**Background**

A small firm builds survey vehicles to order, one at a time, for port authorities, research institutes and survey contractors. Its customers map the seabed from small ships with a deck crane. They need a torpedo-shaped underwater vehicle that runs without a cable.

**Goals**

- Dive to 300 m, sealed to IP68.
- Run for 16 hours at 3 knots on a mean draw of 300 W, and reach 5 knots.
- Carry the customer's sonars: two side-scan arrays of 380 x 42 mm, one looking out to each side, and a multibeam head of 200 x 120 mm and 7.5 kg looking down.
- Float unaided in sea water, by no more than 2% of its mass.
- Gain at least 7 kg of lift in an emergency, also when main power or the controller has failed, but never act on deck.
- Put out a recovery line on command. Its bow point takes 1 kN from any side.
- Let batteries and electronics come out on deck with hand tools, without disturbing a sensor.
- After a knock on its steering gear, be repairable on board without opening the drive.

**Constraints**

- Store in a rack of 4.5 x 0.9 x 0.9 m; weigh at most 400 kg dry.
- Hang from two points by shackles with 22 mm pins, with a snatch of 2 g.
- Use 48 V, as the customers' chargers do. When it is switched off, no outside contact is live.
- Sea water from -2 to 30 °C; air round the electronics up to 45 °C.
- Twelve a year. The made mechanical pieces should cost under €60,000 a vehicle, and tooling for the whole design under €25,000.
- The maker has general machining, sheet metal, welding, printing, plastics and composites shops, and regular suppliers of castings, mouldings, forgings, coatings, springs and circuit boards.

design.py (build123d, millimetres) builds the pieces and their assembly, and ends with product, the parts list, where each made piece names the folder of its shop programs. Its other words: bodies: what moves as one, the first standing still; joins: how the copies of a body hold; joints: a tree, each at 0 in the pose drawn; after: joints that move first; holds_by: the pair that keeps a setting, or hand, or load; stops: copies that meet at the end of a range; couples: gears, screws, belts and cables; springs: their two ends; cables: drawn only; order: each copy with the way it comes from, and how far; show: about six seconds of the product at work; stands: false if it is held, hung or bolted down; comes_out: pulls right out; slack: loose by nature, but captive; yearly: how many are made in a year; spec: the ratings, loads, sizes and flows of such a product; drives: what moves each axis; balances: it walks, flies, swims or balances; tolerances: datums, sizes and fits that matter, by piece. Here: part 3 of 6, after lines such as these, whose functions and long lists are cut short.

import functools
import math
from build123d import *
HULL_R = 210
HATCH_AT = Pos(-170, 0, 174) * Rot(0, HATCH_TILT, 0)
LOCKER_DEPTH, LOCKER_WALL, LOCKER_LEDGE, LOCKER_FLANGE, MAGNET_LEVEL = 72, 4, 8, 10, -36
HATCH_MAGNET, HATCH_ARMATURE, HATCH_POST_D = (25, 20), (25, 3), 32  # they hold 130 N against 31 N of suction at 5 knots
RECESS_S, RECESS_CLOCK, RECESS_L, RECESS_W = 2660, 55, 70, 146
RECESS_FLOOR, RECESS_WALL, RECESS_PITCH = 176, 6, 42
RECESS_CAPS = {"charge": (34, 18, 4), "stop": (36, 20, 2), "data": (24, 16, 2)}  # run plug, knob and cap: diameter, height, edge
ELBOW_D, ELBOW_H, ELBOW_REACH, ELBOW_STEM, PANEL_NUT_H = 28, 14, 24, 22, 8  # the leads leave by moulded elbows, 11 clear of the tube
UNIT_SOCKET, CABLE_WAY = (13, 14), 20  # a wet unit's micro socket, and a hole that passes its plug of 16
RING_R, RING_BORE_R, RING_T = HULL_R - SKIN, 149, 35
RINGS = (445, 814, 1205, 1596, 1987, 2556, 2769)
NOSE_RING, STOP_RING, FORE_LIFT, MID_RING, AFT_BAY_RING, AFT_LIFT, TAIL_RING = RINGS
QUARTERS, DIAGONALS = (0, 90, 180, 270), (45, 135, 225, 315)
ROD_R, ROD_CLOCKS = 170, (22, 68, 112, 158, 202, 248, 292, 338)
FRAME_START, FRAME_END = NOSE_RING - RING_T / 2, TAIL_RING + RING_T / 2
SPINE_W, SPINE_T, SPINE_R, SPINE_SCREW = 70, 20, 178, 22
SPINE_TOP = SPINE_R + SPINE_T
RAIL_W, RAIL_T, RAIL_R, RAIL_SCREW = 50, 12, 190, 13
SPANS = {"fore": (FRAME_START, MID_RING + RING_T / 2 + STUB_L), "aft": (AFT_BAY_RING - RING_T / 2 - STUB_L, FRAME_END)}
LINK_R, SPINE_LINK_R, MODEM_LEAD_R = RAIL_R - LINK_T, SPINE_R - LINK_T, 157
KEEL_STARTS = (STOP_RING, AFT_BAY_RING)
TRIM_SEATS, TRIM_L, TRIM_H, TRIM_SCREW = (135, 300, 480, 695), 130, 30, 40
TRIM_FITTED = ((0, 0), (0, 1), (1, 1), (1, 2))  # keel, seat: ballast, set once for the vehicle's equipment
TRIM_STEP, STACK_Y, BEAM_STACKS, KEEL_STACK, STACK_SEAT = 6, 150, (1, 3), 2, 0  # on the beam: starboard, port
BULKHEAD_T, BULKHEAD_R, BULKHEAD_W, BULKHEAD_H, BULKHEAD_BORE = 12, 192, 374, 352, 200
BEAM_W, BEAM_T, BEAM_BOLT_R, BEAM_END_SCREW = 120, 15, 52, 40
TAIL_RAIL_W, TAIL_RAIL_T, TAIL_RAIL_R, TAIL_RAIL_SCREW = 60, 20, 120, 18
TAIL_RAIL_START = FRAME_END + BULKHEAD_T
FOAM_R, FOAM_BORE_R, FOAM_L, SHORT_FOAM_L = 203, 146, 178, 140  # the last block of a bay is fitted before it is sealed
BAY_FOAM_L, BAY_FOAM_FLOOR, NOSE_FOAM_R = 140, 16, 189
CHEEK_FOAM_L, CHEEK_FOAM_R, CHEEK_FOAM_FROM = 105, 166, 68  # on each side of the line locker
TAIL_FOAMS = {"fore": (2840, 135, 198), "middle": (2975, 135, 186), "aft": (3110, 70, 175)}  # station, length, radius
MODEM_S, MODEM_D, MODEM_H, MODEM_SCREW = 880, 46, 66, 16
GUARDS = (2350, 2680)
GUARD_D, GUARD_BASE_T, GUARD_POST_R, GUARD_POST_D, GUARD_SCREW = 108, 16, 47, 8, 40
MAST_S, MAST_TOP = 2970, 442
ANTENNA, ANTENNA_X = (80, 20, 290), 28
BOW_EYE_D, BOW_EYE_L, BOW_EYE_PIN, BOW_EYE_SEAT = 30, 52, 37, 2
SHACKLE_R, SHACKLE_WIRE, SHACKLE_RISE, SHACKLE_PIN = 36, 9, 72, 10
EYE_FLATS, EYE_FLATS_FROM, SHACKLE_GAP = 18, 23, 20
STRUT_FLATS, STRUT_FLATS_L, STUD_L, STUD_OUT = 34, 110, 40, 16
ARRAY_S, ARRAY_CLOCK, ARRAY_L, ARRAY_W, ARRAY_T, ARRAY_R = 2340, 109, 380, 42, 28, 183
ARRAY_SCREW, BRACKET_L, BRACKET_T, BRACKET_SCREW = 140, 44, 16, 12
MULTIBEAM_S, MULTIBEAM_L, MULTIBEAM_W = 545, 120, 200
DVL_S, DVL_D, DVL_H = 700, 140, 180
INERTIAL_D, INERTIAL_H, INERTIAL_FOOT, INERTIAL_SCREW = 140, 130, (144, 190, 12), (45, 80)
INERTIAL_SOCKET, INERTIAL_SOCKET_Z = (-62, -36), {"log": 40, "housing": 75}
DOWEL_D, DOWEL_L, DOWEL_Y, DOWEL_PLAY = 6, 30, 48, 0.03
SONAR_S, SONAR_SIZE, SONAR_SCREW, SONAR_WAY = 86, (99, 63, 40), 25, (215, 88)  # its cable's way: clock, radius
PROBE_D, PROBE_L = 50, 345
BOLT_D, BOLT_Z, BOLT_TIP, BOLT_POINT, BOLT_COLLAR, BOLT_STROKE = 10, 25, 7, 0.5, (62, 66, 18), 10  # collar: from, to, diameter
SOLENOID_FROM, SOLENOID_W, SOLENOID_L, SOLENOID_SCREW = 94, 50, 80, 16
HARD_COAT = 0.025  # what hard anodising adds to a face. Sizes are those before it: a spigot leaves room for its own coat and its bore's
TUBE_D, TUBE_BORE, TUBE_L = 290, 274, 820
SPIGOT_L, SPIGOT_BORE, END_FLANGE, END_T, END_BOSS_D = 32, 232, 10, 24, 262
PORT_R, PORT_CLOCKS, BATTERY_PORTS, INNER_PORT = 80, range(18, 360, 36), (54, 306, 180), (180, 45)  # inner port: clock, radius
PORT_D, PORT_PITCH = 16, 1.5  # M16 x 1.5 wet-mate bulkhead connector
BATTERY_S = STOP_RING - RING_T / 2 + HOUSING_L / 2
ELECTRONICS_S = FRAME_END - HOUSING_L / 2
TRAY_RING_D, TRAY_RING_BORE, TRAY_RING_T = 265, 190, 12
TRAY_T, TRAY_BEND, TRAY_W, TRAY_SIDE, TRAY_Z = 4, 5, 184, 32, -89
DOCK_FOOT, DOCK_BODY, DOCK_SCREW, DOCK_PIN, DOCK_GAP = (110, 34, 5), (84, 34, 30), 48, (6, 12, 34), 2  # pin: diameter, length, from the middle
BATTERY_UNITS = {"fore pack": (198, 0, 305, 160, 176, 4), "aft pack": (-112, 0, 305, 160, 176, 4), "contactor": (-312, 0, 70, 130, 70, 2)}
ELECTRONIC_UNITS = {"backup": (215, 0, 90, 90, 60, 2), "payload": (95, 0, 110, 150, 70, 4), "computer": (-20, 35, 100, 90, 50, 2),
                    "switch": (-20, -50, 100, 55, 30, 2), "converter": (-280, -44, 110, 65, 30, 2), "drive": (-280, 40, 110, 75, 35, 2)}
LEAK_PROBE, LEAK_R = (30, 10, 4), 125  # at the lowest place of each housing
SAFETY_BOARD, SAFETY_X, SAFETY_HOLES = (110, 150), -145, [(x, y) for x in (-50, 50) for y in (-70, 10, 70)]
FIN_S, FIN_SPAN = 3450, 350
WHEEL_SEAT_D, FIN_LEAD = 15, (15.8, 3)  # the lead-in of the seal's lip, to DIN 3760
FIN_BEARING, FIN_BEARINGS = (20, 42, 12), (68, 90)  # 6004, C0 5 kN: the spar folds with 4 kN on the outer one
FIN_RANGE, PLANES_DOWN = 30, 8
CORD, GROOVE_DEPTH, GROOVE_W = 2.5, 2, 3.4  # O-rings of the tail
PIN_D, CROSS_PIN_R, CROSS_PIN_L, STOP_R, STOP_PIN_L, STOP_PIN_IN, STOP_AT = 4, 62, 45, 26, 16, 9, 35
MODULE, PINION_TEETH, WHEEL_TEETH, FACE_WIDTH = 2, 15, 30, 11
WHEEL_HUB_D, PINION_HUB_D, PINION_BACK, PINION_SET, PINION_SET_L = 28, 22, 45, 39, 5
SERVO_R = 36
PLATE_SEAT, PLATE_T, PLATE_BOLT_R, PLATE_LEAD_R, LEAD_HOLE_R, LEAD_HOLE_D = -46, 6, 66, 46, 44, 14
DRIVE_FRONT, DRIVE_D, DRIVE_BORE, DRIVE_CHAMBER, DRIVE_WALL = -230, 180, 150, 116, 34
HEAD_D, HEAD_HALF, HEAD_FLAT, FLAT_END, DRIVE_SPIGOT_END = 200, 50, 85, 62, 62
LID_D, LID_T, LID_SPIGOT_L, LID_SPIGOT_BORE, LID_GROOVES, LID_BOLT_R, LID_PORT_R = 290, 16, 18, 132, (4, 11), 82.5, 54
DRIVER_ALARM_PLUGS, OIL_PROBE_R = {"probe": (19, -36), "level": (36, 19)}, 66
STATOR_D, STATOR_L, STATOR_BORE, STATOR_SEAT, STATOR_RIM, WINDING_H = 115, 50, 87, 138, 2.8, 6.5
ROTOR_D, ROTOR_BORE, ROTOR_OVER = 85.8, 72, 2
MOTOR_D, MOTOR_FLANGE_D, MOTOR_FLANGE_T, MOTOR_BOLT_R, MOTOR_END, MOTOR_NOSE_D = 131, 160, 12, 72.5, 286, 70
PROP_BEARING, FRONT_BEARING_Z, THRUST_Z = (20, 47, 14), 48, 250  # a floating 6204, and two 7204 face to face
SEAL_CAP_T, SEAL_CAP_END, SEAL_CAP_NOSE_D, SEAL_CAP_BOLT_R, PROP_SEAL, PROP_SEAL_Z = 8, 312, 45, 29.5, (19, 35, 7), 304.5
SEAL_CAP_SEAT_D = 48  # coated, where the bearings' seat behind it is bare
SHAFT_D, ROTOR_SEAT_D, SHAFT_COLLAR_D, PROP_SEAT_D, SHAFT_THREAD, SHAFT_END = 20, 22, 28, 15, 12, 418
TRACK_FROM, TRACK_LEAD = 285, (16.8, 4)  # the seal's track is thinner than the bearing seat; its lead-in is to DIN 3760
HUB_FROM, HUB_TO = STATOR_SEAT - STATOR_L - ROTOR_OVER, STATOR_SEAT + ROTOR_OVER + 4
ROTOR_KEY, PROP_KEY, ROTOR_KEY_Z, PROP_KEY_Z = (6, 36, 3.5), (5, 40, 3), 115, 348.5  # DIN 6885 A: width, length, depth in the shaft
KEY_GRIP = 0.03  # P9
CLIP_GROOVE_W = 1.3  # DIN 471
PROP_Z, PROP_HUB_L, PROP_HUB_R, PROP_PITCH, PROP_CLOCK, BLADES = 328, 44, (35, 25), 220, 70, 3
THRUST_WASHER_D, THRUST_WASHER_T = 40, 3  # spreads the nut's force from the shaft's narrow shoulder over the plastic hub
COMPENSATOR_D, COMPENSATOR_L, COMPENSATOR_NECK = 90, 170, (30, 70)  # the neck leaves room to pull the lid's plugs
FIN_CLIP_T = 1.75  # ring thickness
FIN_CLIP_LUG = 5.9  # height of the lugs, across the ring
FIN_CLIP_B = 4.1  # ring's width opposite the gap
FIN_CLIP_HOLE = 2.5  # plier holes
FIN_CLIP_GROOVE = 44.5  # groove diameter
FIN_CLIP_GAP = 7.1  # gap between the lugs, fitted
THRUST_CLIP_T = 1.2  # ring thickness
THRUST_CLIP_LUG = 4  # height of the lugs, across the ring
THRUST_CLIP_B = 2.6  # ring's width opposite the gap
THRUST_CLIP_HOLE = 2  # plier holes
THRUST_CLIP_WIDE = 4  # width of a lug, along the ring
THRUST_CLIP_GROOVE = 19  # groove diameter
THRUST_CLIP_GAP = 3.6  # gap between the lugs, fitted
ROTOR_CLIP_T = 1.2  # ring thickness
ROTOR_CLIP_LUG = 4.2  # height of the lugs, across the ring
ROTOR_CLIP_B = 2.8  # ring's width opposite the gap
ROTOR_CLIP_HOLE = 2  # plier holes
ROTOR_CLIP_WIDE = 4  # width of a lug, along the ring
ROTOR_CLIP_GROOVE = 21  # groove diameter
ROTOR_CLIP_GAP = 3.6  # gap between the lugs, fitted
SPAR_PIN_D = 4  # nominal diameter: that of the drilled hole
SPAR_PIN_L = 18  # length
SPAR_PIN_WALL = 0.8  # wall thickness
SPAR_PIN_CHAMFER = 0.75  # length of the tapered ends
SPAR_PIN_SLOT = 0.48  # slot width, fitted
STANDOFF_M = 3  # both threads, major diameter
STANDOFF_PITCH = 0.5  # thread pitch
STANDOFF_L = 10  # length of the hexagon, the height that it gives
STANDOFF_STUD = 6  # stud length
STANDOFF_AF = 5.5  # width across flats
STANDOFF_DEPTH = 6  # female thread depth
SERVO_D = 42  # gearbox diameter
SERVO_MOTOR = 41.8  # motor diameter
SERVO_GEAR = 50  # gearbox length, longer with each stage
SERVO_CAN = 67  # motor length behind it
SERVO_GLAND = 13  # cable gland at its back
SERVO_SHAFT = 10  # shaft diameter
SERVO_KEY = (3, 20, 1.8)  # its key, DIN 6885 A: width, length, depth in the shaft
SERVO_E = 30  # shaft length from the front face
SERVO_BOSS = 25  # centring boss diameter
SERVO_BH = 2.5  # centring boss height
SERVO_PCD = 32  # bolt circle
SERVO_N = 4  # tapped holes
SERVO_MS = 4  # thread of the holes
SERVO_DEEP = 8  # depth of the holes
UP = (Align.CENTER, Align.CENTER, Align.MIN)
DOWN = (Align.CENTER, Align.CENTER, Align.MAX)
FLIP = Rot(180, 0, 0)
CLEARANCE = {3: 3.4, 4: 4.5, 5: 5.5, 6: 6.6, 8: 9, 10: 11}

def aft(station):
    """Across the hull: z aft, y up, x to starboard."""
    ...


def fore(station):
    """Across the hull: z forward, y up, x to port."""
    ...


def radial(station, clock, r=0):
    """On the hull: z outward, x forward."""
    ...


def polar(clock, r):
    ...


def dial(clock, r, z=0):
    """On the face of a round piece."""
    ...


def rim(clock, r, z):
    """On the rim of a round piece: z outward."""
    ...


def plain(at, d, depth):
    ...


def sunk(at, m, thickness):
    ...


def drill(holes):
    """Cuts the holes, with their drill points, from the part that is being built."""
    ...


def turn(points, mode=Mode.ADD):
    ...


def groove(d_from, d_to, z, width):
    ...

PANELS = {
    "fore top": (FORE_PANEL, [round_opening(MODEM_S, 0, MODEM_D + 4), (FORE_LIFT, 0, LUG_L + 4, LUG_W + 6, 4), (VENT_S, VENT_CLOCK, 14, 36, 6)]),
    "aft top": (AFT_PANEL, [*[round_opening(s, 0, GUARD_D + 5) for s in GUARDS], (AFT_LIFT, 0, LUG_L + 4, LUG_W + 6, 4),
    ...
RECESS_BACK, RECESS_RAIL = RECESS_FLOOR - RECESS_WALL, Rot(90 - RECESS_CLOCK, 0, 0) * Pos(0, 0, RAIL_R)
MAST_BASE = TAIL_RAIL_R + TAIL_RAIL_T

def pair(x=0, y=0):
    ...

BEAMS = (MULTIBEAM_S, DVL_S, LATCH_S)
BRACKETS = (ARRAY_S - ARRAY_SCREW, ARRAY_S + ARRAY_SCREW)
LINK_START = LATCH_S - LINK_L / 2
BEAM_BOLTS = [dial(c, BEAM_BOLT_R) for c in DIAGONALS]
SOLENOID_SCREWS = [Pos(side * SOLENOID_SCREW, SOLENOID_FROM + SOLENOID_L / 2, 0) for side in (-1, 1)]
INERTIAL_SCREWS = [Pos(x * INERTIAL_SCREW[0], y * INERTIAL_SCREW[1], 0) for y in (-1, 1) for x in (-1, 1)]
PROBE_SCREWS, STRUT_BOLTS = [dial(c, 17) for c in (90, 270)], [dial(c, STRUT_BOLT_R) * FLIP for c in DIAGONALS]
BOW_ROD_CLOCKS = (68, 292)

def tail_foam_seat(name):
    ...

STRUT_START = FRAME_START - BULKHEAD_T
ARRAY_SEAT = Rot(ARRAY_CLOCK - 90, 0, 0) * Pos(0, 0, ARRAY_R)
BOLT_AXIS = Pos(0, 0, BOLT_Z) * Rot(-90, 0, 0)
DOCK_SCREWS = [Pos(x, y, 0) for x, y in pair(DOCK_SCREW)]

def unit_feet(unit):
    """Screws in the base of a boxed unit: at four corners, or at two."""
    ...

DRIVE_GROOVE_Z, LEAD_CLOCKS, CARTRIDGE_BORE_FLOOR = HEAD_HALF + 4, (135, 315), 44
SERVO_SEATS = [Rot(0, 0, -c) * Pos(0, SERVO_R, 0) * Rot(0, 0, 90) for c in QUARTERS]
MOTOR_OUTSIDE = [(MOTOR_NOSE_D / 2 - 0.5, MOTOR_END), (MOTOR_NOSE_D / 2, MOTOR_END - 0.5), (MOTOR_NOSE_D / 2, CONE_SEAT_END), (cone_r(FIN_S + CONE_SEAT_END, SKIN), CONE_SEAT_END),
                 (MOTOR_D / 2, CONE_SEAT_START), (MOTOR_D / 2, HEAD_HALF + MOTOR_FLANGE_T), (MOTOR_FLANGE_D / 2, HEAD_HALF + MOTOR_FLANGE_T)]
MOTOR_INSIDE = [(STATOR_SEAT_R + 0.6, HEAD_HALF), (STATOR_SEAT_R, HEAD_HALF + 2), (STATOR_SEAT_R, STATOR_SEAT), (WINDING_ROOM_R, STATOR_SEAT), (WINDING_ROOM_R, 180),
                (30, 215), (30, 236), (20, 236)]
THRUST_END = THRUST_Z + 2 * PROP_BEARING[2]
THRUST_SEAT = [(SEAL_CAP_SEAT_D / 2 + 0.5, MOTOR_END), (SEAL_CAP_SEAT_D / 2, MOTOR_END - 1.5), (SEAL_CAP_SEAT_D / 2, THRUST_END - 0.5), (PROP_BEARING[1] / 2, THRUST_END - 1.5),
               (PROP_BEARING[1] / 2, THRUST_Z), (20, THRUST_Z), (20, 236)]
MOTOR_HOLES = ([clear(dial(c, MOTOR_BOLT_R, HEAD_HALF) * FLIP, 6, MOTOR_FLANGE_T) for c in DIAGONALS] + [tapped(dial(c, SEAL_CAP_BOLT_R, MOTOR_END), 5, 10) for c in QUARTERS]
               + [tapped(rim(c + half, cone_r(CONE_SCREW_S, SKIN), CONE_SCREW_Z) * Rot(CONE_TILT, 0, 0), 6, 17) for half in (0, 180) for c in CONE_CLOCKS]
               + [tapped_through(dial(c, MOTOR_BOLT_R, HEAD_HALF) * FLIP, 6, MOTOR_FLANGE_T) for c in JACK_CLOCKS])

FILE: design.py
def make_motor_housing():
    with BuildPart() as housing:
        turn([*MOTOR_OUTSIDE, (MOTOR_FLANGE_D / 2, HEAD_HALF), *MOTOR_INSIDE, *THRUST_SEAT[-2::-1]])
        drill(MOTOR_HOLES)
    return housing.part


SPIGOT_END = THRUST_END + 0.12  # end play of the bearing pair
SEAL_CAP_R, SEAL_CAP_BACK, SEAL_CAP_GROOVE = SEAL_CAP_SEAT_D / 2 - 2 * HARD_COAT - 0.02, MOTOR_END + SEAL_CAP_T, THRUST_END + 2
SEAL_CAP_SPIGOT = [(SEAL_CAP_R - 0.5, SPIGOT_END), (SEAL_CAP_R, SPIGOT_END + 0.5), (SEAL_CAP_R, MOTOR_END), (MOTOR_NOSE_D / 2 + 1, MOTOR_END), (MOTOR_NOSE_D / 2 + 1, SEAL_CAP_BACK)]
SEAL_CAP_NOSE = [(SEAL_CAP_NOSE_D / 2 - 1, SEAL_CAP_END), (SEAL_CAP_NOSE_D / 2, SEAL_CAP_END - 1), (SEAL_CAP_NOSE_D / 2, SEAL_CAP_BACK), (MOTOR_NOSE_D / 2 + 1, SEAL_CAP_BACK)]
SEAL_SEAT = [(PROP_SEAL[1] / 2 + 0.3, SEAL_CAP_END), (PROP_SEAL[1] / 2, SEAL_CAP_END - 0.8), (PROP_SEAL[1] / 2, PROP_SEAL_Z), (12.5, PROP_SEAL_Z)]
SEAL_CAP_ROOM = [(19, SPIGOT_END), (19, MOTOR_END), (12.5, MOTOR_END)]
SEAL_CAP_HOLES = [sunk(dial(c, SEAL_CAP_BOLT_R, SEAL_CAP_BACK), 5, SEAL_CAP_T) for c in QUARTERS]


def make_seal_cap():
    with BuildPart() as cap:
        turn([*SEAL_CAP_SPIGOT, *SEAL_CAP_NOSE[-2::-1], *SEAL_SEAT, *SEAL_CAP_ROOM[::-1]])
        groove(SEAL_CAP_SEAT_D - 2 * GROOVE_DEPTH, SEAL_CAP_SEAT_D + 1, SEAL_CAP_GROOVE, GROOVE_W)
        drill(SEAL_CAP_HOLES)
    return cap.part


SHAFT_FROM, PROP_SHOULDER, THREAD_FROM = FRONT_BEARING_Z - 1, PROP_Z - THRUST_WASHER_T, PROP_Z + PROP_HUB_L - 2
SHAFT_FRONT = [(SHAFT_D / 2 - 0.5, SHAFT_FROM), (SHAFT_D / 2, SHAFT_FROM + 0.5), (SHAFT_D / 2, DRIVE_SPIGOT_END), (ROTOR_SEAT_D / 2 - 0.01, DRIVE_SPIGOT_END),
               (ROTOR_SEAT_D / 2 - 0.01, HUB_TO), (SHAFT_COLLAR_D / 2, HUB_TO)]
SHAFT_AFT = [(SHAFT_THREAD / 2 - 1.2, SHAFT_END), (SHAFT_THREAD / 2, SHAFT_END - 1.2), (SHAFT_THREAD / 2, THREAD_FROM), (PROP_SEAT_D / 2 - 0.5, THREAD_FROM), (PROP_SEAT_D / 2, THREAD_FROM - 0.5),
             (PROP_SEAT_D / 2, PROP_SHOULDER), (TRACK_LEAD[0] / 2, PROP_SHOULDER), (PROP_SEAL[0] / 2, PROP_SHOULDER - TRACK_LEAD[1]), (PROP_SEAL[0] / 2, TRACK_FROM),
             (SHAFT_D / 2, TRACK_FROM - 2), (SHAFT_D / 2, THRUST_Z), (SHAFT_COLLAR_D / 2, THRUST_Z)]
SHAFT_GROOVES = [(ROTOR_CLIP_GROOVE, HUB_FROM - CLIP_GROOVE_W, CLIP_GROOVE_W), (THRUST_CLIP_GROOVE, THRUST_END, CLIP_GROOVE_W), (SHAFT_THREAD - 2.6, THREAD_FROM, 4)]  # diameter, z, width
KEYS = (ROTOR_KEY, PROP_KEY)
KEY_SEATS = [rim(0, d / 2 - key[2], z) * Rot(0, 0, 90) for d, key, z in zip((ROTOR_SEAT_D, PROP_SEAT_D), KEYS, (ROTOR_KEY_Z, PROP_KEY_Z))]


def make_propeller_shaft():
    with BuildPart() as shaft:
        turn([(0, SHAFT_FROM), *SHAFT_FRONT, *SHAFT_AFT[::-1], (0, SHAFT_END)])
        for d, z, width in SHAFT_GROOVES:
            groove(d, SHAFT_COLLAR_D, z, width)
        for seat, (width, length, _) in zip(KEY_SEATS, KEYS):
            with BuildSketch(seat):
                SlotOverall(length, width - KEY_GRIP)
            extrude(amount=width, mode=Mode.SUBTRACT)
    return shaft.part


THRUST_WASHER_BORE = PROP_SEAT_D + 0.1


def make_thrust_washer():
    return tube(THRUST_WASHER_BORE, THRUST_WASHER_D, THRUST_WASHER_T)


HUB_R, HUB_KEYWAY = ROTOR_BORE / 2 - 0.015, ROTOR_SEAT_D / 2 + 2.8
HUB_OUTSIDE = [(HUB_R - 0.5, HUB_FROM), (HUB_R, HUB_FROM + 0.5), (HUB_R, STATOR_SEAT + ROTOR_OVER), (HUB_R + 3, STATOR_SEAT + ROTOR_OVER), (HUB_R + 3, HUB_TO)]
HUB_INSIDE = [(ROTOR_SEAT_D / 2, HUB_FROM), (ROTOR_SEAT_D / 2, HUB_TO - 0.6), (ROTOR_SEAT_D / 2 + 0.6, HUB_TO)]


def make_rotor_hub():
    with BuildPart() as hub:
        turn([*HUB_OUTSIDE, *HUB_INSIDE[::-1]])
        with Locations((0, 0, HUB_FROM)):
            Box(HUB_KEYWAY, ROTOR_KEY[0], HUB_TO - HUB_FROM, align=(Align.MIN, Align.CENTER, Align.MIN), mode=Mode.SUBTRACT)
    return hub.part


# ================================================================ bought parts
def tube(bore, d, length):
    with BuildPart() as ring:
        Cylinder(d / 2, length, align=UP)
        Cylinder(bore / 2, length, align=UP, mode=Mode.SUBTRACT)
    return ring.part


def hexagon(across, z, height, mode=Mode.ADD):
    corner = across / math.sqrt(3)
    extrude(Face(Wire.make_polygon([(*polar(30 + 60 * k, corner), z) for k in range(6)])), height, dir=(0, 0, 1), mode=mode)


@functools.cache
def socket_screw(m, length):
    head, key = {3: (5.5, 2.5), 4: (7, 3), 5: (8.5, 4), 6: (10, 5), 8: (13, 6)}[m]
    with BuildPart() as screw:
        turn([(0, -length), (0.4 * m, -length), (m / 2, 0.1 * m - length), (m / 2, 0), (head / 2, 0), (head / 2, 0.9 * m), (head / 2 - 0.1 * m, m), (0, m)])
        hexagon(key, 0.45 * m, m, Mode.SUBTRACT)
    return screw.part


@functools.cache
def sunk_screw(m, length):
    with BuildPart() as screw:
        turn([(0, -length), (0.4 * m, -length), (m / 2, 0.1 * m - length), (m / 2, -0.62 * m), (1.12 * m, 0), (0, 0)])
        hexagon({5: 3, 6: 4, 8: 5, 10: 6}[m], -0.44 * m, m, Mode.SUBTRACT)
    return screw.part


@functools.cache
def hex_screw(length):
    """M6, threaded up to its head."""
    with BuildPart() as screw:
        turn([(0, -length), (2.4, -length), (3, 0.6 - length), (3, 0), (0, 0)])
        hexagon(10, 0, 4)
    return screw.part


def button_screw(length):
    with BuildPart() as screw:
        turn([(0, -length), (2, -length), (2.5, 0.5 - length), (2.5, 0), (4.75, 0), (4.75, 0.5), (4, 1.5), (2, 2.75), (0, 2.75)])
        hexagon(3, 1, 2, Mode.SUBTRACT)
    return screw.part


def tapping_screw(d, length):
    with BuildPart() as screw:
        turn([(0, -length), (0.2, -length), (d / 2, 0.8 * d - length), (d / 2, 0), (0.95 * d, 0), (0.95 * d, 0.5 * d), (0.63 * d, 0.83 * d), (0, 0.83 * d)])
    return screw.part


def rod(d, length, chamfered=0.6):
    with BuildPart() as bar:
        Cylinder(d / 2, length, align=DOWN)
        chamfer(bar.edges().filter_by(GeomType.CIRCLE), chamfered)
    return bar.part


def disc(d, length, chamfered=0.2):
    with BuildPart() as pin:
        Cylinder(d / 2, length, align=UP)
        chamfer(pin.edges().filter_by(GeomType.CIRCLE), chamfered)
    return pin.part


def nut(m, across, height, collar=0):
    with BuildPart() as piece:
        hexagon(across, 0, height)
        if collar:
            Cylinder(0.46 * across, height + collar, align=UP)
        Cylinder(m / 2, height + collar, align=UP, mode=Mode.SUBTRACT)
    return piece.part


def make_insert():
    with BuildPart() as insert:
        turn([(3, 0), (3.5, 0), (3.5, -10), (3, -10)])
    return insert.part


def o_ring(bore, cord):
    with BuildPart() as ring:
        Torus((bore + cord) / 2, cord / 2)
    return ring.part


def bearing_ring(size, outer):
    bore, d, width = size
    part = bore + 0.318 * (d - bore)
    with BuildPart() as ring:
        Cylinder((d if outer else part) / 2, width, align=UP)
        Cylinder((part + 0.1 if outer else bore) / 2, width, align=UP, mode=Mode.SUBTRACT)
        chamfer(ring.edges().filter_by(GeomType.CIRCLE).group_by(SortBy.RADIUS)[-1 if outer else 0], 0.4)
        if outer:  # the shields stand back from the faces
            for z in (0, width - 0.3):
                groove(part, d - 0.3 * (d - bore), z, 0.3)
    return ring.part


def shaft_seal(shaft, d, width):
    """The air side lies on z = 0."""
    r, room = shaft / 2, (d - shaft) / 2
    case = [(0.93, 0), (1, 0.1), (1, 0.9), (0.93, 1), (0.76, 1), (0.72, 0.95), (0.72, 0.28)]
    lip = [(0.3, 0.28), (0.25, 0.42), (0.4, 0.6), (0.36, 0.88), (0.3, 0.95), (0.23, 0.95), (0, 0.72), (0.205, 0.28), (0.22, 0)]
    with BuildPart() as seal:
        turn([(r + a * room, b * width) for a, b in case] + [(r + a * width, b * width) for a, b in lip])
    return seal.part


def make_fin_clip_ring():
    outer = FIN_CLIP_GROOVE / 2  # it presses on the groove's floor
    reach, across = outer - FIN_CLIP_LUG + FIN_CLIP_HOLE, FIN_CLIP_GAP / 2 + FIN_CLIP_HOLE  # a plier hole from the middle of the ring, and of the gap
    turn = math.asin(across / reach)
    with BuildPart() as ring:
        with BuildSketch() as flat:
            Circle(outer + FIN_CLIP_B)
            with Locations((0, -0.2 * FIN_CLIP_B)):
                Circle(outer - 0.8 * FIN_CLIP_B, mode=Mode.SUBTRACT)  # off centre: the ring thins towards its lugs
            with Locations(Location((0, 0, 0), (0, 0, math.degrees(turn)))):
                with Locations((-FIN_CLIP_GAP / 4, -outer)):
                    Rectangle(2 * FIN_CLIP_HOLE + FIN_CLIP_GAP / 2, 2 * FIN_CLIP_LUG)
            mirror(about=Plane.YZ)
            Circle(outer, mode=Mode.INTERSECT)
            Rectangle(FIN_CLIP_GAP, 2 * outer, align=(Align.CENTER, Align.MAX), mode=Mode.SUBTRACT)
            fillet(flat.vertices(), 0.2 * FIN_CLIP_B)
            with Locations(*[(side * across, -reach * math.cos(turn)) for side in (-1, 1)]):
                Circle(FIN_CLIP_HOLE / 2, mode=Mode.SUBTRACT)  # for the pliers
        extrude(amount=FIN_CLIP_T)
    return ring.part


def make_thrust_clip_ring():
    inner = THRUST_CLIP_GROOVE / 2  # it sits on the groove's floor
    across = THRUST_CLIP_GAP / 2 + THRUST_CLIP_WIDE / 2  # from the middle to a plier hole
    with BuildPart() as ring:
        with BuildSketch() as flat:
            with Locations((0, 0.2 * THRUST_CLIP_B)):
                Circle(inner + 0.8 * THRUST_CLIP_B)  # off centre: the ring thins towards its lugs
            with Locations((-across, -0.6 * inner), (across, -0.6 * inner)):
                Rectangle(THRUST_CLIP_WIDE, inner + THRUST_CLIP_LUG, align=(Align.CENTER, Align.MAX))
            Circle(inner + THRUST_CLIP_LUG, mode=Mode.INTERSECT)
            Circle(inner, mode=Mode.SUBTRACT)
            Rectangle(THRUST_CLIP_GAP, inner + 2 * THRUST_CLIP_LUG, align=(Align.CENTER, Align.MAX), mode=Mode.SUBTRACT)
            fillet(flat.vertices(), 0.15 * THRUST_CLIP_B)
            down = math.sqrt((inner + THRUST_CLIP_LUG - THRUST_CLIP_HOLE) ** 2 - across**2)
            with Locations((-across, -down), (across, -down)):
                Circle(THRUST_CLIP_HOLE / 2, mode=Mode.SUBTRACT)  # for the pliers
        extrude(amount=THRUST_CLIP_T)
    return ring.part

def make_rotor_clip_ring():
    inner = ROTOR_CLIP_GROOVE / 2  # it sits on the groove's floor
    across = ROTOR_CLIP_GAP / 2 + ROTOR_CLIP_WIDE / 2  # from the middle to a plier hole
    with BuildPart() as ring:
        with BuildSketch() as flat:
            with Locations((0, 0.2 * ROTOR_CLIP_B)):
                Circle(inner + 0.8 * ROTOR_CLIP_B)  # off centre: the ring thins towards its lugs
            with Locations((-across, -0.6 * inner), (across, -0.6 * inner)):
                Rectangle(ROTOR_CLIP_WIDE, inner + ROTOR_CLIP_LUG, align=(Align.CENTER, Align.MAX))
            Circle(inner + ROTOR_CLIP_LUG, mode=Mode.INTERSECT)
            Circle(inner, mode=Mode.SUBTRACT)
            Rectangle(ROTOR_CLIP_GAP, inner + 2 * ROTOR_CLIP_LUG, align=(Align.CENTER, Align.MAX), mode=Mode.SUBTRACT)
            fillet(flat.vertices(), 0.15 * ROTOR_CLIP_B)
            down = math.sqrt((inner + ROTOR_CLIP_LUG - ROTOR_CLIP_HOLE) ** 2 - across**2)
            with Locations((-across, -down), (across, -down)):
                Circle(ROTOR_CLIP_HOLE / 2, mode=Mode.SUBTRACT)  # for the pliers
        extrude(amount=ROTOR_CLIP_T)
    return ring.part


def make_spar_pin():
    with BuildPart() as pin:
        with Locations((0, 0, -SPAR_PIN_L / 2)):
            Cylinder(SPAR_PIN_D / 2, SPAR_PIN_L)
            chamfer(pin.edges().filter_by(GeomType.CIRCLE), SPAR_PIN_CHAMFER, 0.5 * SPAR_PIN_WALL)
            Cylinder(SPAR_PIN_D / 2 - SPAR_PIN_WALL, SPAR_PIN_L, mode=Mode.SUBTRACT)
        with Locations((0, -SPAR_PIN_D / 2, -SPAR_PIN_L / 2)):
            Box(SPAR_PIN_SLOT, SPAR_PIN_D, SPAR_PIN_L, mode=Mode.SUBTRACT)
    return pin.part


def make_standoff():
    up, down = (Align.CENTER, Align.CENTER, Align.MIN), (Align.CENTER, Align.CENTER, Align.MAX)
    with BuildPart() as standoff:
        Cylinder(0.59 * STANDOFF_AF, STANDOFF_L, align=up)
        chamfer(standoff.edges().filter_by(GeomType.CIRCLE), 0.08 * STANDOFF_AF)  # turned ends, which cut the hexagon's corners
        with BuildSketch():
            RegularPolygon(STANDOFF_AF / 2, 6, major_radius=False, rotation=30)
        extrude(amount=STANDOFF_L, mode=Mode.INTERSECT)
        with Locations((0, 0, STANDOFF_L)):
            Cylinder(STANDOFF_M / 2, STANDOFF_DEPTH, align=down, mode=Mode.SUBTRACT)  # female thread, at its major diameter
        Cylinder(STANDOFF_M / 2 - 0.65 * STANDOFF_PITCH, 1.5 * STANDOFF_PITCH, align=down)  # undercut
        with Locations((0, 0, -1.5 * STANDOFF_PITCH)):
            Cylinder(STANDOFF_M / 2, STANDOFF_STUD - 1.5 * STANDOFF_PITCH, align=down)  # stud
        chamfer(standoff.edges().group_by(Axis.Z)[0], 0.6 * STANDOFF_PITCH)
    return standoff.part


def make_servo_motor():
    """Gearbox, motor and driver in one case."""
    end = -SERVO_GEAR - SERVO_CAN
    with BuildPart() as case:
        Cylinder(SERVO_D / 2, SERVO_GEAR, align=DOWN)
        chamfer(case.edges().filter_by(GeomType.CIRCLE), 0.4)
        with Locations((0, 0, -SERVO_GEAR)):
            Cylinder(SERVO_MOTOR / 2, SERVO_CAN, align=DOWN)
        fillet(case.edges().group_by(Axis.Z)[0], 1.2)
        with Locations((0, 0, end)):
            Cylinder(SERVO_GLAND / 2, 2, align=DOWN)
        Cylinder(SERVO_BOSS / 2, SERVO_BH, align=UP)
        with PolarLocations(SERVO_PCD / 2, SERVO_N, 45):
            Cylinder(SERVO_MS / 2, 2 * SERVO_DEEP, mode=Mode.SUBTRACT)
        Cylinder(SERVO_SHAFT / 2 + 0.1, 2 * SERVO_DEEP, mode=Mode.SUBTRACT)
    return case.part


SERVO_KEY_TOP = SERVO_SHAFT / 2 + SERVO_KEY[0] - SERVO_KEY[2]


def make_servo_shaft():
    width, length, _ = SERVO_KEY
    with BuildPart() as shaft:
        with Locations((0, 0, (SERVO_E - SERVO_DEEP) / 2)):
            Cylinder(SERVO_SHAFT / 2, SERVO_E + SERVO_DEEP)
        chamfer(shaft.edges().group_by(Axis.Z)[-1], 0.4)
        with BuildSketch(Plane.YZ):
            with Locations((0, SERVO_E - 2 - length / 2)):
                SlotOverall(length, width, rotation=90)
        extrude(amount=SERVO_KEY_TOP)  # the key, as supplied
    return shaft.part


def make_cable_bush():
    r = LEAD_HOLE_D / 2
    with BuildPart() as bush:
        turn([(r - 1.2, -1), (r + 1, -1), (r + 1, 0), (r, 0), (r, PLATE_T), (r - 0.5, PLATE_T + 1), (r - 1.2, PLATE_T + 1)])
    return bush.part


def parallel_key(width, length):
    with BuildPart() as key:
        with BuildSketch():
            SlotOverall(length, width)
        extrude(amount=width)
        chamfer(key.faces().filter_by(Axis.Z).edges(), 0.3)
    return key.part


def bevel_teeth(teeth, mate, phase):
    """Straight bevel teeth about z with their apex at the origin, and the outer and inner corner of their root cone."""
    cone = math.atan2(teeth, mate)
    reach = MODULE * math.hypot(teeth, mate) / 2
    pitch_r = reach * math.tan(cone)  # of the spur gear that the back cone unrolls to
    base, root = pitch_r * math.cos(math.radians(20)), pitch_r - 1.25 * MODULE

    def involute(r):
        a = math.acos(min(base / r, 1))
        return math.tan(a) - a

    def on_back_cone(r, side):
        half = (math.pi * MODULE / 4 - 0.07) / pitch_r + involute(pitch_r) - involute(r)
        up, across = r * math.cos(half) - pitch_r, side * r * math.sin(half)
        return Vector(reach * math.sin(cone) + up * math.cos(cone), across, reach * math.cos(cone) - up * math.sin(cone))

    radii = [root - 0.5, pitch_r - MODULE / 2, pitch_r, pitch_r + MODULE / 2, pitch_r + MODULE]
    small = 1 - FACE_WIDTH / reach
    outline = [on_back_cone(r, 1) for r in radii] + [on_back_cone(r, -1) for r in radii[::-1]]
    tooth = Solid.make_loft([Wire.make_polygon([p * k for p in outline]) for k in (0.998, small + 0.002)], ruled=True)
    heel = on_back_cone(root, 0)
    return [Rot(0, 0, (k + phase) * 360 / teeth) * tooth for k in range(teeth)], (heel.X, heel.Z), (heel.X * small, heel.Z * small)


def make_bevel_wheel():
    teeth, heel, toe = bevel_teeth(WHEEL_TEETH, PINION_TEETH, 0.5)
    back, bore = FIN_BEARINGS[0] - SERVO_R, WHEEL_SEAT_D / 2
    with BuildPart() as wheel:
        turn([(bore, toe[1]), toe, heel, (heel[0] - 1, 20), (WHEEL_HUB_D / 2, 20), (WHEEL_HUB_D / 2, back - 1), (WHEEL_HUB_D / 2 - 1, back), (bore, back)])
        add(teeth)
        with Locations((0, 0, CROSS_PIN_R - SERVO_R)):
            Cylinder(PIN_D / 2, 2 * WHEEL_HUB_D, rotation=(0, 90, 0), mode=Mode.SUBTRACT)
    return wheel.part


def make_bevel_pinion():
    teeth, heel, toe = bevel_teeth(PINION_TEETH, WHEEL_TEETH, 0)
    with BuildPart() as pinion:
        turn([(SERVO_SHAFT / 2, toe[1]), toe, heel, (PINION_HUB_D / 2, heel[1] + 2), (PINION_HUB_D / 2, PINION_BACK), (SERVO_SHAFT / 2, PINION_BACK)])
        add(teeth)
        Box(SERVO_KEY_TOP + 0.2, SERVO_KEY[0], PINION_BACK, align=(Align.MIN, Align.CENTER, Align.MIN), mode=Mode.SUBTRACT)  # keyway, under a tooth
        with Locations(Pos(0, 0, PINION_SET) * Rot(0, 90, 0)):
            Cylinder(2, PINION_HUB_D, align=UP, mode=Mode.SUBTRACT)
    return pinion.part


WINDING_R = (STATOR_BORE / 2 + 1.3, STATOR_D / 2 - STATOR_RIM)
LEAD_R, LEAD_TOP = sum(WINDING_R) / 2, STATOR_L + WINDING_H


def make_stator():
    """Stack, end windings, phase leads and Hall board; the rim that seats lies on z = 0."""
    with BuildPart() as stator:
        Cylinder(STATOR_D / 2, STATOR_L, align=UP)
        Cylinder(STATOR_BORE / 2, STATOR_L, align=UP, mode=Mode.SUBTRACT)
        chamfer(stator.edges().filter_by(GeomType.CIRCLE).group_by(SortBy.RADIUS)[-1], 0.5)
        with PolarLocations(STATOR_BORE / 2, 24):
            Box(2.4, 1.2, STATOR_L, align=UP, mode=Mode.SUBTRACT)
        inner, outer = WINDING_R
        for z, way in ((0, -1), (STATOR_L, 1)):
            turn([(inner, z), (outer, z), (outer, z + way * (WINDING_H - 2)), (outer - 2, z + way * WINDING_H), (inner + 2, z + way * WINDING_H), (inner, z + way * (WINDING_H - 2))])
        with Locations((0, LEAD_R, LEAD_TOP), (0, -LEAD_R, LEAD_TOP)):
            Box(14, 5, 2.5, align=UP)
    return stator.part


def make_rotor():
    with BuildPart() as rotor:
        add(Pos(0, 0, -ROTOR_OVER) * tube(ROTOR_BORE, ROTOR_D, STATOR_L + 2 * ROTOR_OVER))
        chamfer(rotor.edges().filter_by(GeomType.CIRCLE).group_by(SortBy.RADIUS)[0], 0.5)
        with Locations((0, 0, STATOR_L / 2)):
            with PolarLocations(ROTOR_D / 2, 28):
                Box(7, 0.5, 2 * STATOR_L, mode=Mode.SUBTRACT)  # between the magnets
    return rotor.part


def port_fitting(d, height, stem, edge=2):
    """Anything that screws into an M16 x 1.5 port on its own O-ring: a stem, a hexagon and a round body."""
    with BuildPart() as fitting:
        turn([(0, -stem), (PORT_D / 2 - 1, -stem), (PORT_D / 2, 1 - stem), (PORT_D / 2, 0), (10, 0), (10, 6), (d / 2, 6), (d / 2, height - edge), (d / 2 - edge, height), (0, height)])
        hexagon(22, 0, 6)
    return fitting.part


def make_compensator():
    neck_r, neck_l = COMPENSATOR_NECK[0] / 2, COMPENSATOR_NECK[1]
    with BuildPart() as compensator:
        add(port_fitting(2 * neck_r, neck_l + 2, LID_T))
        with Locations((0, 0, neck_l)):
            Cylinder(COMPENSATOR_D / 2, COMPENSATOR_L, align=UP)
        chamfer(compensator.edges().filter_by(GeomType.CIRCLE).group_by(SortBy.RADIUS)[-1], 4)
    return compensator.part


def elbow_fitting():
    """A socket or switch that goes through a wall from behind. Its shoulder lies on z = 0, and its lead leaves aft."""
    with BuildPart() as fitting:
        turn([(0, ELBOW_STEM), (PORT_D / 2 - 1, ELBOW_STEM), (PORT_D / 2, ELBOW_STEM - 1), (PORT_D / 2, 0), (ELBOW_D / 2, 0), (ELBOW_D / 2, 1 - ELBOW_H), (ELBOW_D / 2 - 1, -ELBOW_H), (0, -ELBOW_H)])
        with Locations(Pos(0, 0, -ELBOW_H / 2) * Rot(0, -90, 0)):
            Cylinder(ELBOW_H / 2 - 1.5, ELBOW_REACH, align=UP)
    return fitting.part


CAP_THREAD = ELBOW_STEM - RECESS_WALL - PANEL_NUT_H + 2


def screw_cap(d, height, edge):
    with BuildPart() as cap:
        turn([(0, CAP_THREAD), (PORT_D / 2, CAP_THREAD), (PORT_D / 2, 0), (d / 2, 0), (d / 2, height - edge), (d / 2 - edge, height), (0, height)])
    return cap.part


DOCK_PLUG_H, DOCK_PINS = SPIGOT_L + 1 + TRAY_RING_T - DOCK_BODY[2] - DOCK_GAP, pair(DOCK_PIN[2])


def make_dock_socket():
    with BuildPart() as socket:
        Box(*DOCK_FOOT, align=UP)
        Box(*DOCK_BODY, align=UP)
        with Locations(*DOCK_SCREWS):
            Cylinder(CLEARANCE[5] / 2, DOCK_FOOT[2], align=UP, mode=Mode.SUBTRACT)
        drill([plain(Pos(x, y, DOCK_BODY[2]), DOCK_PIN[0] + 0.4, DOCK_PIN[1]) | {"countersink": DOCK_PIN[0] + 3} for x, y in DOCK_PINS])
    return socket.part


def make_dock_plug():
    """Its insert floats by 2 in its frame, and mates with the faces 0 to 4 apart, which takes up the tray's length; the contacts aren't drawn"""
    d, length, _ = DOCK_PIN
    with BuildPart() as plug:
        Box(*DOCK_FOOT[:2], DOCK_PLUG_H, align=UP)
        with Locations(*[(x, y, DOCK_PLUG_H) for x, y in DOCK_PINS]):
            Cylinder(d / 2, length, align=UP)
        chamfer(plug.edges().group_by(Axis.Z)[-1], d / 3)
        blind_threads([at * FLIP for at in DOCK_SCREWS], 5, 10)
    return plug.part


def unit_socket(at=FLIP):
    """The keyed socket of a wet unit; the place's z points out of it."""
    with Locations(at):
        Cylinder(UNIT_SOCKET[0] / 2, UNIT_SOCKET[1], align=UP)


def make_hatch_magnet():
    with BuildPart() as magnet:
        Cylinder(HATCH_MAGNET[0] / 2, HATCH_MAGNET[1], align=UP)
        unit_socket()
    return magnet.part


def make_strobe():
    with BuildPart() as strobe:
        Cylinder(26, 92, align=UP)
        fillet(strobe.edges().group_by(Axis.Z)[-1], 18)
        Cylinder(30, 14, align=UP)
        Cylinder(PORT_D / 2, GUARD_BASE_T, align=DOWN)
        unit_socket(Pos(0, 0, -GUARD_BASE_T) * FLIP)
    return strobe.part


def make_transponder():
    with BuildPart() as head:
        turn([(0, -GUARD_BASE_T), (PORT_D / 2, -GUARD_BASE_T), (PORT_D / 2, 0), (22, 0), (22, 20), (30, 24), (30, 72), (0, 72)])
        fillet(head.edges().group_by(Axis.Z)[-1], 8)
        unit_socket(Pos(0, 0, -GUARD_BASE_T) * FLIP)
    return head.part


def blind_threads(places, m=6, depth=14):
    """Tapped holes of a bought unit; each place's z points out of it."""
    with Locations(*places):
        Cylinder(m / 2, depth, align=DOWN, mode=Mode.SUBTRACT)


def dowel_seats(face=Pos()):
    """A hole and a slot in a bought unit's face, whose z points out of it."""
    with BuildSketch(face, mode=Mode.PRIVATE) as seats:
        with Locations((0, DOWEL_Y)):
            Circle((DOWEL_D + DOWEL_PLAY) / 2)
        with Locations((0, -DOWEL_Y)):
            SlotCenterToCenter(2, DOWEL_D + DOWEL_PLAY, rotation=90)
    extrude(face * seats.sketch_local, -(DOWEL_L - BEAM_T) / 2 - 1.5, mode=Mode.SUBTRACT)


MODEM_FEET = [Pos(side * MODEM_SCREW, 0, 0) * FLIP for side in (-1, 1)]
SONAR_FEET, PROBE_FEET = [Pos(side * SONAR_SCREW, 0, 0) for side in (-1, 1)], [at * FLIP for at in PROBE_SCREWS]
SONAR_SOCKET = Pos(-SONAR_SIZE[0] / 2, 0, -SONAR_SIZE[2] / 2) * Rot(0, -90, 0)
SOLENOID_FEET = [at * FLIP for at in SOLENOID_SCREWS]


def make_modem():
    with BuildPart() as modem:
        Cylinder(MODEM_D / 2, MODEM_H, align=UP)
        fillet(modem.edges().group_by(Axis.Z)[-1], 4)
        blind_threads(MODEM_FEET)
        unit_socket()
    return modem.part


def make_obstacle_sonar():
    """It hangs by its top face, and looks along x."""
    with BuildPart() as sonar:
        Box(*SONAR_SIZE, align=DOWN)
        fillet(sonar.edges().filter_by(Axis.X), 6)
        blind_threads(SONAR_FEET)
        unit_socket(SONAR_SOCKET)
    return sonar.part


def make_water_probe():
    with BuildPart() as probe:
        turn([(0, 0), (PROBE_D / 2, 0), (PROBE_D / 2, 240), (10, 255), (10, PROBE_L), (0, PROBE_L)])
        blind_threads(PROBE_FEET, depth=16)
        unit_socket()
    return probe.part


def make_multibeam():
    with BuildPart() as head:
        Box(MULTIBEAM_L, MULTIBEAM_W, HULL_R, align=DOWN)
        fillet(head.edges().filter_by(Axis.Z), 10)
        with Locations((0, 0, BEAM_T / 2)):
            Cylinder(HULL_R - 2, 2 * MULTIBEAM_L, rotation=(0, 90, 0), mode=Mode.INTERSECT)
        blind_threads(BEAM_BOLTS)
        dowel_seats()
    return head.part


def make_doppler_log():
    with BuildPart() as log:
        turn([(0, 0), (DVL_D / 2 - 8, 0), (DVL_D / 2 - 8, 60 - DVL_H), (DVL_D / 2, 50 - DVL_H), (DVL_D / 2, -DVL_H), (20, -DVL_H - 18), (0, -DVL_H - 18)])
        with Locations(*[Rot(0, 0, c) * Pos(44, 0, -DVL_H - 9) * Rot(0, -20, 0) for c in DIAGONALS]):
            Cylinder(21, 6)  # four beams
        blind_threads(BEAM_BOLTS)
        dowel_seats()
    return log.part


INERTIAL_SOCKETS = {name: Pos(*INERTIAL_SOCKET, z) * Rot(90, 0, 0) for name, z in INERTIAL_SOCKET_Z.items()}


def make_inertial_unit():
    with BuildPart() as case:
        Cylinder(INERTIAL_D / 2, INERTIAL_H, align=UP)
        fillet(case.edges().group_by(Axis.Z)[-1], 8)
        with BuildSketch():
            RectangleRounded(*INERTIAL_FOOT[:2], 10)
            with Locations(*INERTIAL_SCREWS):
                Circle(CLEARANCE[6] / 2, mode=Mode.SUBTRACT)
        extrude(amount=INERTIAL_FOOT[2])
        for at in INERTIAL_SOCKETS.values():
            with Locations(at):
                Cylinder(UNIT_SOCKET[0] / 2 + 1, 2 * UNIT_SOCKET[1], align=DOWN)
            unit_socket(at)
        dowel_seats(FLIP)
    return case.part


ARRAY_GRIP = 16


def make_side_scan_array():
    with BuildPart() as array:
        with BuildSketch():
            RectangleRounded(ARRAY_L, ARRAY_W, 5)
        extrude(amount=ARRAY_T)
        chamfer(array.edges().group_by(Axis.Z)[-1], 1.5)
        with Locations((-ARRAY_SCREW, 0, ARRAY_T), (ARRAY_SCREW, 0, ARRAY_T)):
            CounterBoreHole(CLEARANCE[6] / 2, 5.5, ARRAY_T - ARRAY_GRIP)
    return array.part


def make_antenna():
    with BuildPart() as antenna:
        Box(*ANTENNA, align=UP)
        unit_socket()
    return antenna.part


def make_leak_probe():
    with BuildPart() as probe:
        Box(*LEAK_PROBE, align=UP)
    return probe.part


def make_solenoid():
    with BuildPart() as case:
        with Locations((0, SOLENOID_FROM, 0)):
            Box(SOLENOID_W, SOLENOID_L, 2 * BOLT_Z, align=(Align.CENTER, Align.MIN, Align.MIN))
        fillet(case.edges().filter_by(Axis.Y), 2)
        with Locations(BOLT_AXIS * Pos(0, 0, SOLENOID_FROM)):
            Cylinder(4.05, 20, align=UP, mode=Mode.SUBTRACT)
            with Locations((0, 0, 12)):
                Cylinder(7.05, 24 + BOLT_STROKE, align=UP, mode=Mode.SUBTRACT)
        blind_threads(SOLENOID_FEET, depth=12)
    return case.part


def make_plunger():
    start, head = BOLT_COLLAR[1], SOLENOID_FROM + 12
    with BuildPart() as plunger:
        turn([(0, start - 8), (2.5, start - 8), (2.5, start), (4, start), (4, head), (7, head), (7, head + 24), (0, head + 24)])
    return plunger.part


SOCKET_H = 4


def boxed_unit(unit):
    """A cased unit with a row of keyed sockets across its top."""
    _, _, length, width, height, _ = unit
    with BuildPart() as box:
        Box(length, width, height, align=UP)
        fillet(box.edges().filter_by(Axis.Z), 5)
        chamfer(box.edges().group_by(Axis.Z)[-1], 2)
        with Locations((0, 0, height)):
            Box(16, min(width - 16, 110), SOCKET_H, align=UP)
        blind_threads([Pos(x, y, 0) * FLIP for x, y in unit_feet(unit)], 5, 10)
    return box.part


SHACKLE_JAW, SHACKLE_EYE = SHACKLE_GAP / 2, 10


def make_shackle():
    """The pin runs along x, and the bow rises along z."""
    eye_mid = SHACKLE_JAW + SHACKLE_EYE / 2
    lift = math.sqrt(SHACKLE_R**2 - eye_mid**2) + 8
    with BuildPart() as shackle:
        with Locations((0, 0, lift)):
            Torus(SHACKLE_R, SHACKLE_WIRE / 2, rotation=(90, 0, 0))
        Box(2 * eye_mid, 40, 40, mode=Mode.SUBTRACT)
        with Locations((-eye_mid, 0, 0), (eye_mid, 0, 0)):
            Cylinder(13, SHACKLE_EYE, rotation=(0, 90, 0))
        Cylinder(SHACKLE_PIN / 2, 100, rotation=(0, 90, 0), mode=Mode.SUBTRACT)
    return shackle.part


def make_shackle_pin():
    length = 2 * (SHACKLE_JAW + SHACKLE_EYE)
    with BuildPart() as pin:
        Cylinder(SHACKLE_PIN / 2, length, align=DOWN)
        hexagon(12, 0, 6)
    return pin.part


# ================================================================ where the copies lie, about the hull's axis
def through(place, holes):
    return [place * h["at"] for h in holes]


RING_AT = [fore(s + RING_T / 2) if s < FORE_LIFT else aft(s - RING_T / 2) for s in RINGS]  # the tapped face is towards the bulkhead
SPINE_AT = {body: radial(start, 0, SPINE_R) for body, (start, _) in SPANS.items()}
SIDE_RAIL_AT = {body: [radial(start, c, RAIL_R) for c in (90, 270)] for body, (start, _) in SPANS.items()}
LINK_AT = [radial(LINK_START, c, r) for c, r in ((0, SPINE_LINK_R), (90, LINK_R), (270, LINK_R))]
KEEL_AT = [radial(s - RING_T / 2, 180, RAIL_R) for s in KEEL_STARTS]
KEEL_SCREWS = [[radial(s, 180, RAIL_R + RAIL_T) * Pos(0, side * RAIL_SCREW, 0) for s in rings for side in (-1, 1)] for rings in (RINGS[1:4], RINGS[4:])]
TRIM_AT = [radial(KEEL_STARTS[keel] + TRIM_SEATS[seat] - TRIM_L / 2, 180, RAIL_R - TRIM_H) for keel, seat in TRIM_FITTED]
TAIL_RAIL_AT = [radial(TAIL_RAIL_START, c, TAIL_RAIL_R) for c in QUARTERS]
BEAM_AT = [Pos(-s, 0, BEAM_T / 2) for s in BEAMS]
MULTIBEAM_AT, DVL_AT, GUIDE_AT = [at * Pos(0, 0, -BEAM_T) for at in BEAM_AT]
LATCH = BEAM_AT[2]
BOW, STOP, STERN = fore(FRAME_START), fore(STOP_RING - RING_T / 2), aft(FRAME_END)
BOW_EYE_AT, STRUT_AT = fore(BOW_EYE_SEAT), fore(STRUT_START)
SONAR_AT, HATCH_MAGNET_AT = Pos(-SONAR_S, 0, -STRUT_FLATS / 2), HATCH_AT * Pos(0, 0, MAGNET_LEVEL - HATCH_MAGNET[1])
# Stacks of trim plates: the middle of the seat, with z away from it, and the number of plates.
STACKS = [*[(BEAM_AT[1] * Pos(0, y * STACK_Y, -BEAM_T) * FLIP, count) for y, count in zip((-1, 1), BEAM_STACKS)], (radial(KEEL_STARTS[1] + TRIM_SEATS[STACK_SEAT], 180, RAIL_R) * FLIP, KEEL_STACK)]
STACK_NUTS = [at * Pos(side * TRIM_SCREW, 0, count * TRIM_STEP) for at, count in STACKS for side in (-1, 1)]
SHACKLE_AT = Pos(BOW_EYE_PIN - BOW_EYE_SEAT, 0, 0) * Rot(0, 90 - SHACKLE_RISE, 0) * Rot(0, 0, 90)
MAST_AT = radial(MAST_S, 0, MAST_BASE)
MODEM_AT = radial(MODEM_S, 0, SPINE_TOP)
LUG_AT = [radial(s, 0, SPINE_TOP) for s in (FORE_LIFT, AFT_LIFT)]
GUARD_AT = [radial(s, 0, SPINE_TOP) for s in GUARDS]
RECESS = radial(RECESS_S, RECESS_CLOCK)
RECESS_SEATS = {name: RECESS * Pos(0, k * RECESS_PITCH, RECESS_BACK) for name, k in zip(RECESS_CAPS, (1, 0, -1))}
RECESS_CAP_AT = {name: at * Pos(0, 0, RECESS_WALL + PANEL_NUT_H) for name, at in RECESS_SEATS.items()}
ARRAY_SIDES = [Rot(90, 0, 0), Rot(270, 0, 0) * Rot(0, 0, 180)]
BRACKET_AT = [Pos(-s, 0, 0) * side for side in ARRAY_SIDES for s in BRACKETS]
ARRAY_AT = [Pos(-ARRAY_S, 0, 0) * side * ARRAY_SEAT for side in ARRAY_SIDES]
PANEL_AT = {name: radial(rings[0], 180 * ("belly" in name)) for name, (rings, _) in PANELS.items()}
TAIL_FAIRING_AT = [radial(TAIL_RING, c) for c in (0, 180)]

# Flank foam: the ring ahead of each row of blocks, the number of blocks in the row, and the quarters that it fills.
FOAM_BAYS = [(STOP_RING, 2, DIAGONALS), (FORE_LIFT, 2, DIAGONALS), (AFT_BAY_RING, 3, (45, 315)), (AFT_LIFT, 1, (135, 225, 315))]
FLANK_FOAM = [(clock, ring + RING_T / 2 + k * FOAM_L) for clock in DIAGONALS for ring, count, clocks in FOAM_BAYS if clock in clocks for k in range(count)]
# Short blocks lie against a ring, behind it or ahead of it: four leave the section joint and the solenoid free, and two, which are glued, end before the arrays.
SHORT_FOAM_SEATS = [(45, MID_RING, 1), (315, MID_RING, 1), (45, AFT_BAY_RING, -1), (315, AFT_BAY_RING, -1), (135, AFT_BAY_RING, 1), (225, AFT_BAY_RING, 1)]
SHORT_FOAM = [(clock, ring + side * (RING_T + SHORT_FOAM_L) / 2 - SHORT_FOAM_L / 2) for clock, ring, side in SHORT_FOAM_SEATS]
FLANK_FOAM_AT, SHORT_FOAM_AT = [[(aft(s) if clock in (45, 225) else fore(s + length)) * Rot(0, 0, 180 * (clock in (135, 225))) for clock, s in blocks]
                                for blocks, length in ((FLANK_FOAM, FOAM_L), (SHORT_FOAM, SHORT_FOAM_L))]
TAIL_FOAM_AT = {name: (aft(s), fore(s + length)) for name, (s, length, _) in TAIL_FOAMS.items()}  # starboard, port
TAIL_FOAM_SEATS = [sides[k] * tail_foam_seat(name) for k in range(2) for name, sides in TAIL_FOAM_AT.items()]
# Through-rods carry the foam and nothing else: the faces that their lock nuts lie on, and their clock angles.
STOP_FACE, ROD_OVER, FOAM_WASHER_T, NOSE_FOAM_S = STOP_RING - RING_T / 2, 13, 2, FRAME_START - BULKHEAD_T - BAY_FOAM_L
WASHER_FACES = (NOSE_FOAM_S - FOAM_WASHER_T, NOSE_RING + RING_T / 2 + 2 * BAY_FOAM_L + FOAM_WASHER_T,
                MID_RING + RING_T / 2 + SHORT_FOAM_L + FOAM_WASHER_T, AFT_BAY_RING - RING_T / 2 - SHORT_FOAM_L - FOAM_WASHER_T)
RODS = {"Long fore rod": (STOP_FACE, WASHER_FACES[2], (22, 68, 292, 338)), "Fore rod": (STOP_FACE, MID_RING + RING_T / 2, ROD_CLOCKS[2:6]),
        "Long aft rod": (WASHER_FACES[3], FRAME_END, (22, 292, 338)), "Recess rod": (WASHER_FACES[3], AFT_LIFT + RING_T / 2, (68,)),
        "Aft rod": (AFT_LIFT - RING_T / 2, FRAME_END, ROD_CLOCKS[2:6]), "Bow rod": (*WASHER_FACES[:2], BOW_ROD_CLOCKS)}
ROD_L = {name: round(end - start + 2 * ROD_OVER) for name, (start, end, _) in RODS.items()}
ROD_AT = {name: [aft(end + ROD_OVER) * dial(c, ROD_R) for c in clocks] for name, (_, end, clocks) in RODS.items()}
FORE_NUTS = [aft(start) * dial(c, ROD_R) * FLIP for start, _, clocks in RODS.values() for c in clocks]
AFT_NUTS = [aft(end) * dial(c, ROD_R) for _, end, clocks in RODS.values() for c in clocks]
FOAM_WASHERS = [(name, aft(s) * dial(c, ROD_R) * facing) for name, (start, end, clocks) in RODS.items() for s, facing in ((start, FLIP), (end, Pos())) if s in WASHER_FACES for c in clocks]
CHEEK_FOAM_AT = [aft(NOSE_FOAM_S - CHEEK_FOAM_L), fore(NOSE_FOAM_S)]  # starboard, port

HOUSINGS = (BATTERY_S, ELECTRONICS_S)
CAP_AT = [at for s in HOUSINGS for at in (fore(s - TUBE_L / 2), aft(s + TUBE_L / 2))]
TRAY_END = TUBE_L / 2 - SPIGOT_L
TRAY_RING_AT = [aft(BATTERY_S - TRAY_END + 1), fore(ELECTRONICS_S + TRAY_END - 1)]
TRAY_FLANGE_AT = [fore(BATTERY_S + TRAY_END), aft(ELECTRONICS_S - TRAY_END)]
TRAY_AT = [Pos(-s, 0, TRAY_Z) * Rot(0, 0, turned) * Pos(-0.5, 0, 0) for s, turned in zip(HOUSINGS, (0, 180))]
UNIT_AT = {name: at * Pos(unit[0], unit[1], TRAY_T) for at, units in zip(TRAY_AT, (BATTERY_UNITS, ELECTRONIC_UNITS)) for name, unit in units.items()}
UNITS = BATTERY_UNITS | ELECTRONIC_UNITS
SAFETY_AT = TRAY_AT[1] * Pos(SAFETY_X, 0, TRAY_T + STANDOFF_L)
LEAK_AT = [at * Pos(0, -LEAK_R, TRAY_RING_T) for at in TRAY_FLANGE_AT]
PATCH_AT = TRAY_RING_AT[1] * Pos(0, 0, TRAY_RING_T)
DOCK_AT = CAP_AT[3] * FLIP
FORE_PORTS = {"switch": 18, "power": 54, "spare": 90, "probe": 126, "inertial": 162, "multibeam": 198, "sonar": 234, "latch": 270, "battery": 306, "modem": 342}
AFT_PORTS = {"strobe": 18, "charge": 54, "thruster": 90, "data": 126, "starboard array": 162, "port array": 198, "stop": 234, "control": 270, "mast": 306, "transponder": 342}
FORE_PORT = {name: CAP_AT[2] * dial(-c, PORT_R, END_T) for name, c in FORE_PORTS.items()}
AFT_PORT = {name: CAP_AT[3] * dial(c, PORT_R, END_T) for name, c in AFT_PORTS.items()}
(*BATTERY_VALVES, BATTERY_BLANK), (*BATTERY_PLUGS, BATTERY_TEST) = [[at * dial(c, PORT_R, END_T) for c in BATTERY_PORTS] for at in CAP_AT[:2]]
ELECTRONICS_TEST, ELECTRONICS_BLANK = [at * dial(*INNER_PORT, END_T) for at in CAP_AT[2:]]  # each drawer's cap has a port for the vacuum test, low in the mid bay

TAIL = aft(FIN_S)
LID = TAIL * Pos(0, 0, DRIVE_FRONT)
PLATE_AT = TAIL * Pos(0, 0, PLATE_SEAT - PLATE_T)
DRIVER_AT, OIL_PROBE_AT = LID * Pos(0, 0, STANDOFF_L), PLATE_AT * dial(180, OIL_PROBE_R) * Rot(0, 180, 0)
FINS = {"upper rudder": 0, "starboard plane": 90, "lower rudder": 180, "port plane": 270}
FIN_AT = [radial(FIN_S, c) for c in FINS.values()]
SERVO_AT = [PLATE_AT * seat for seat in SERVO_SEATS]
FIN_POSES, BEVEL_RATIO = (0, -PLANES_DOWN, 0, PLANES_DOWN), WHEEL_TEETH / PINION_TEETH
SPINDLE_AT = [at * Rot(0, 0, pose) for at, pose in zip(FIN_AT, FIN_POSES)]
SERVO_SHAFT_AT = [at * Rot(0, 0, BEVEL_RATIO * pose) for at, pose in zip(SERVO_AT, FIN_POSES)]
PINION_AT = [TAIL * seat * Rot(0, 0, BEVEL_RATIO * pose) * FLIP for seat, pose in zip(SERVO_SEATS, FIN_POSES)]
PINION_SET_AT = [at * Pos(SERVO_KEY_TOP + PINION_SET_L, 0, PINION_SET) * Rot(0, 90, 0) for at in PINION_AT]
CROSS_PIN_AT = [at * Pos(-WHEEL_HUB_D / 2, 0, CROSS_PIN_R) * Rot(0, 90, 0) for at in SPINDLE_AT]
STATOR_AT = TAIL * Rot(0, 0, -LEAD_CLOCKS[0]) * Pos(0, 0, STATOR_SEAT) * FLIP
SHAFT_AT = TAIL * Rot(0, 0, -PROP_CLOCK)
NUT_Z = PROP_Z + PROP_HUB_L
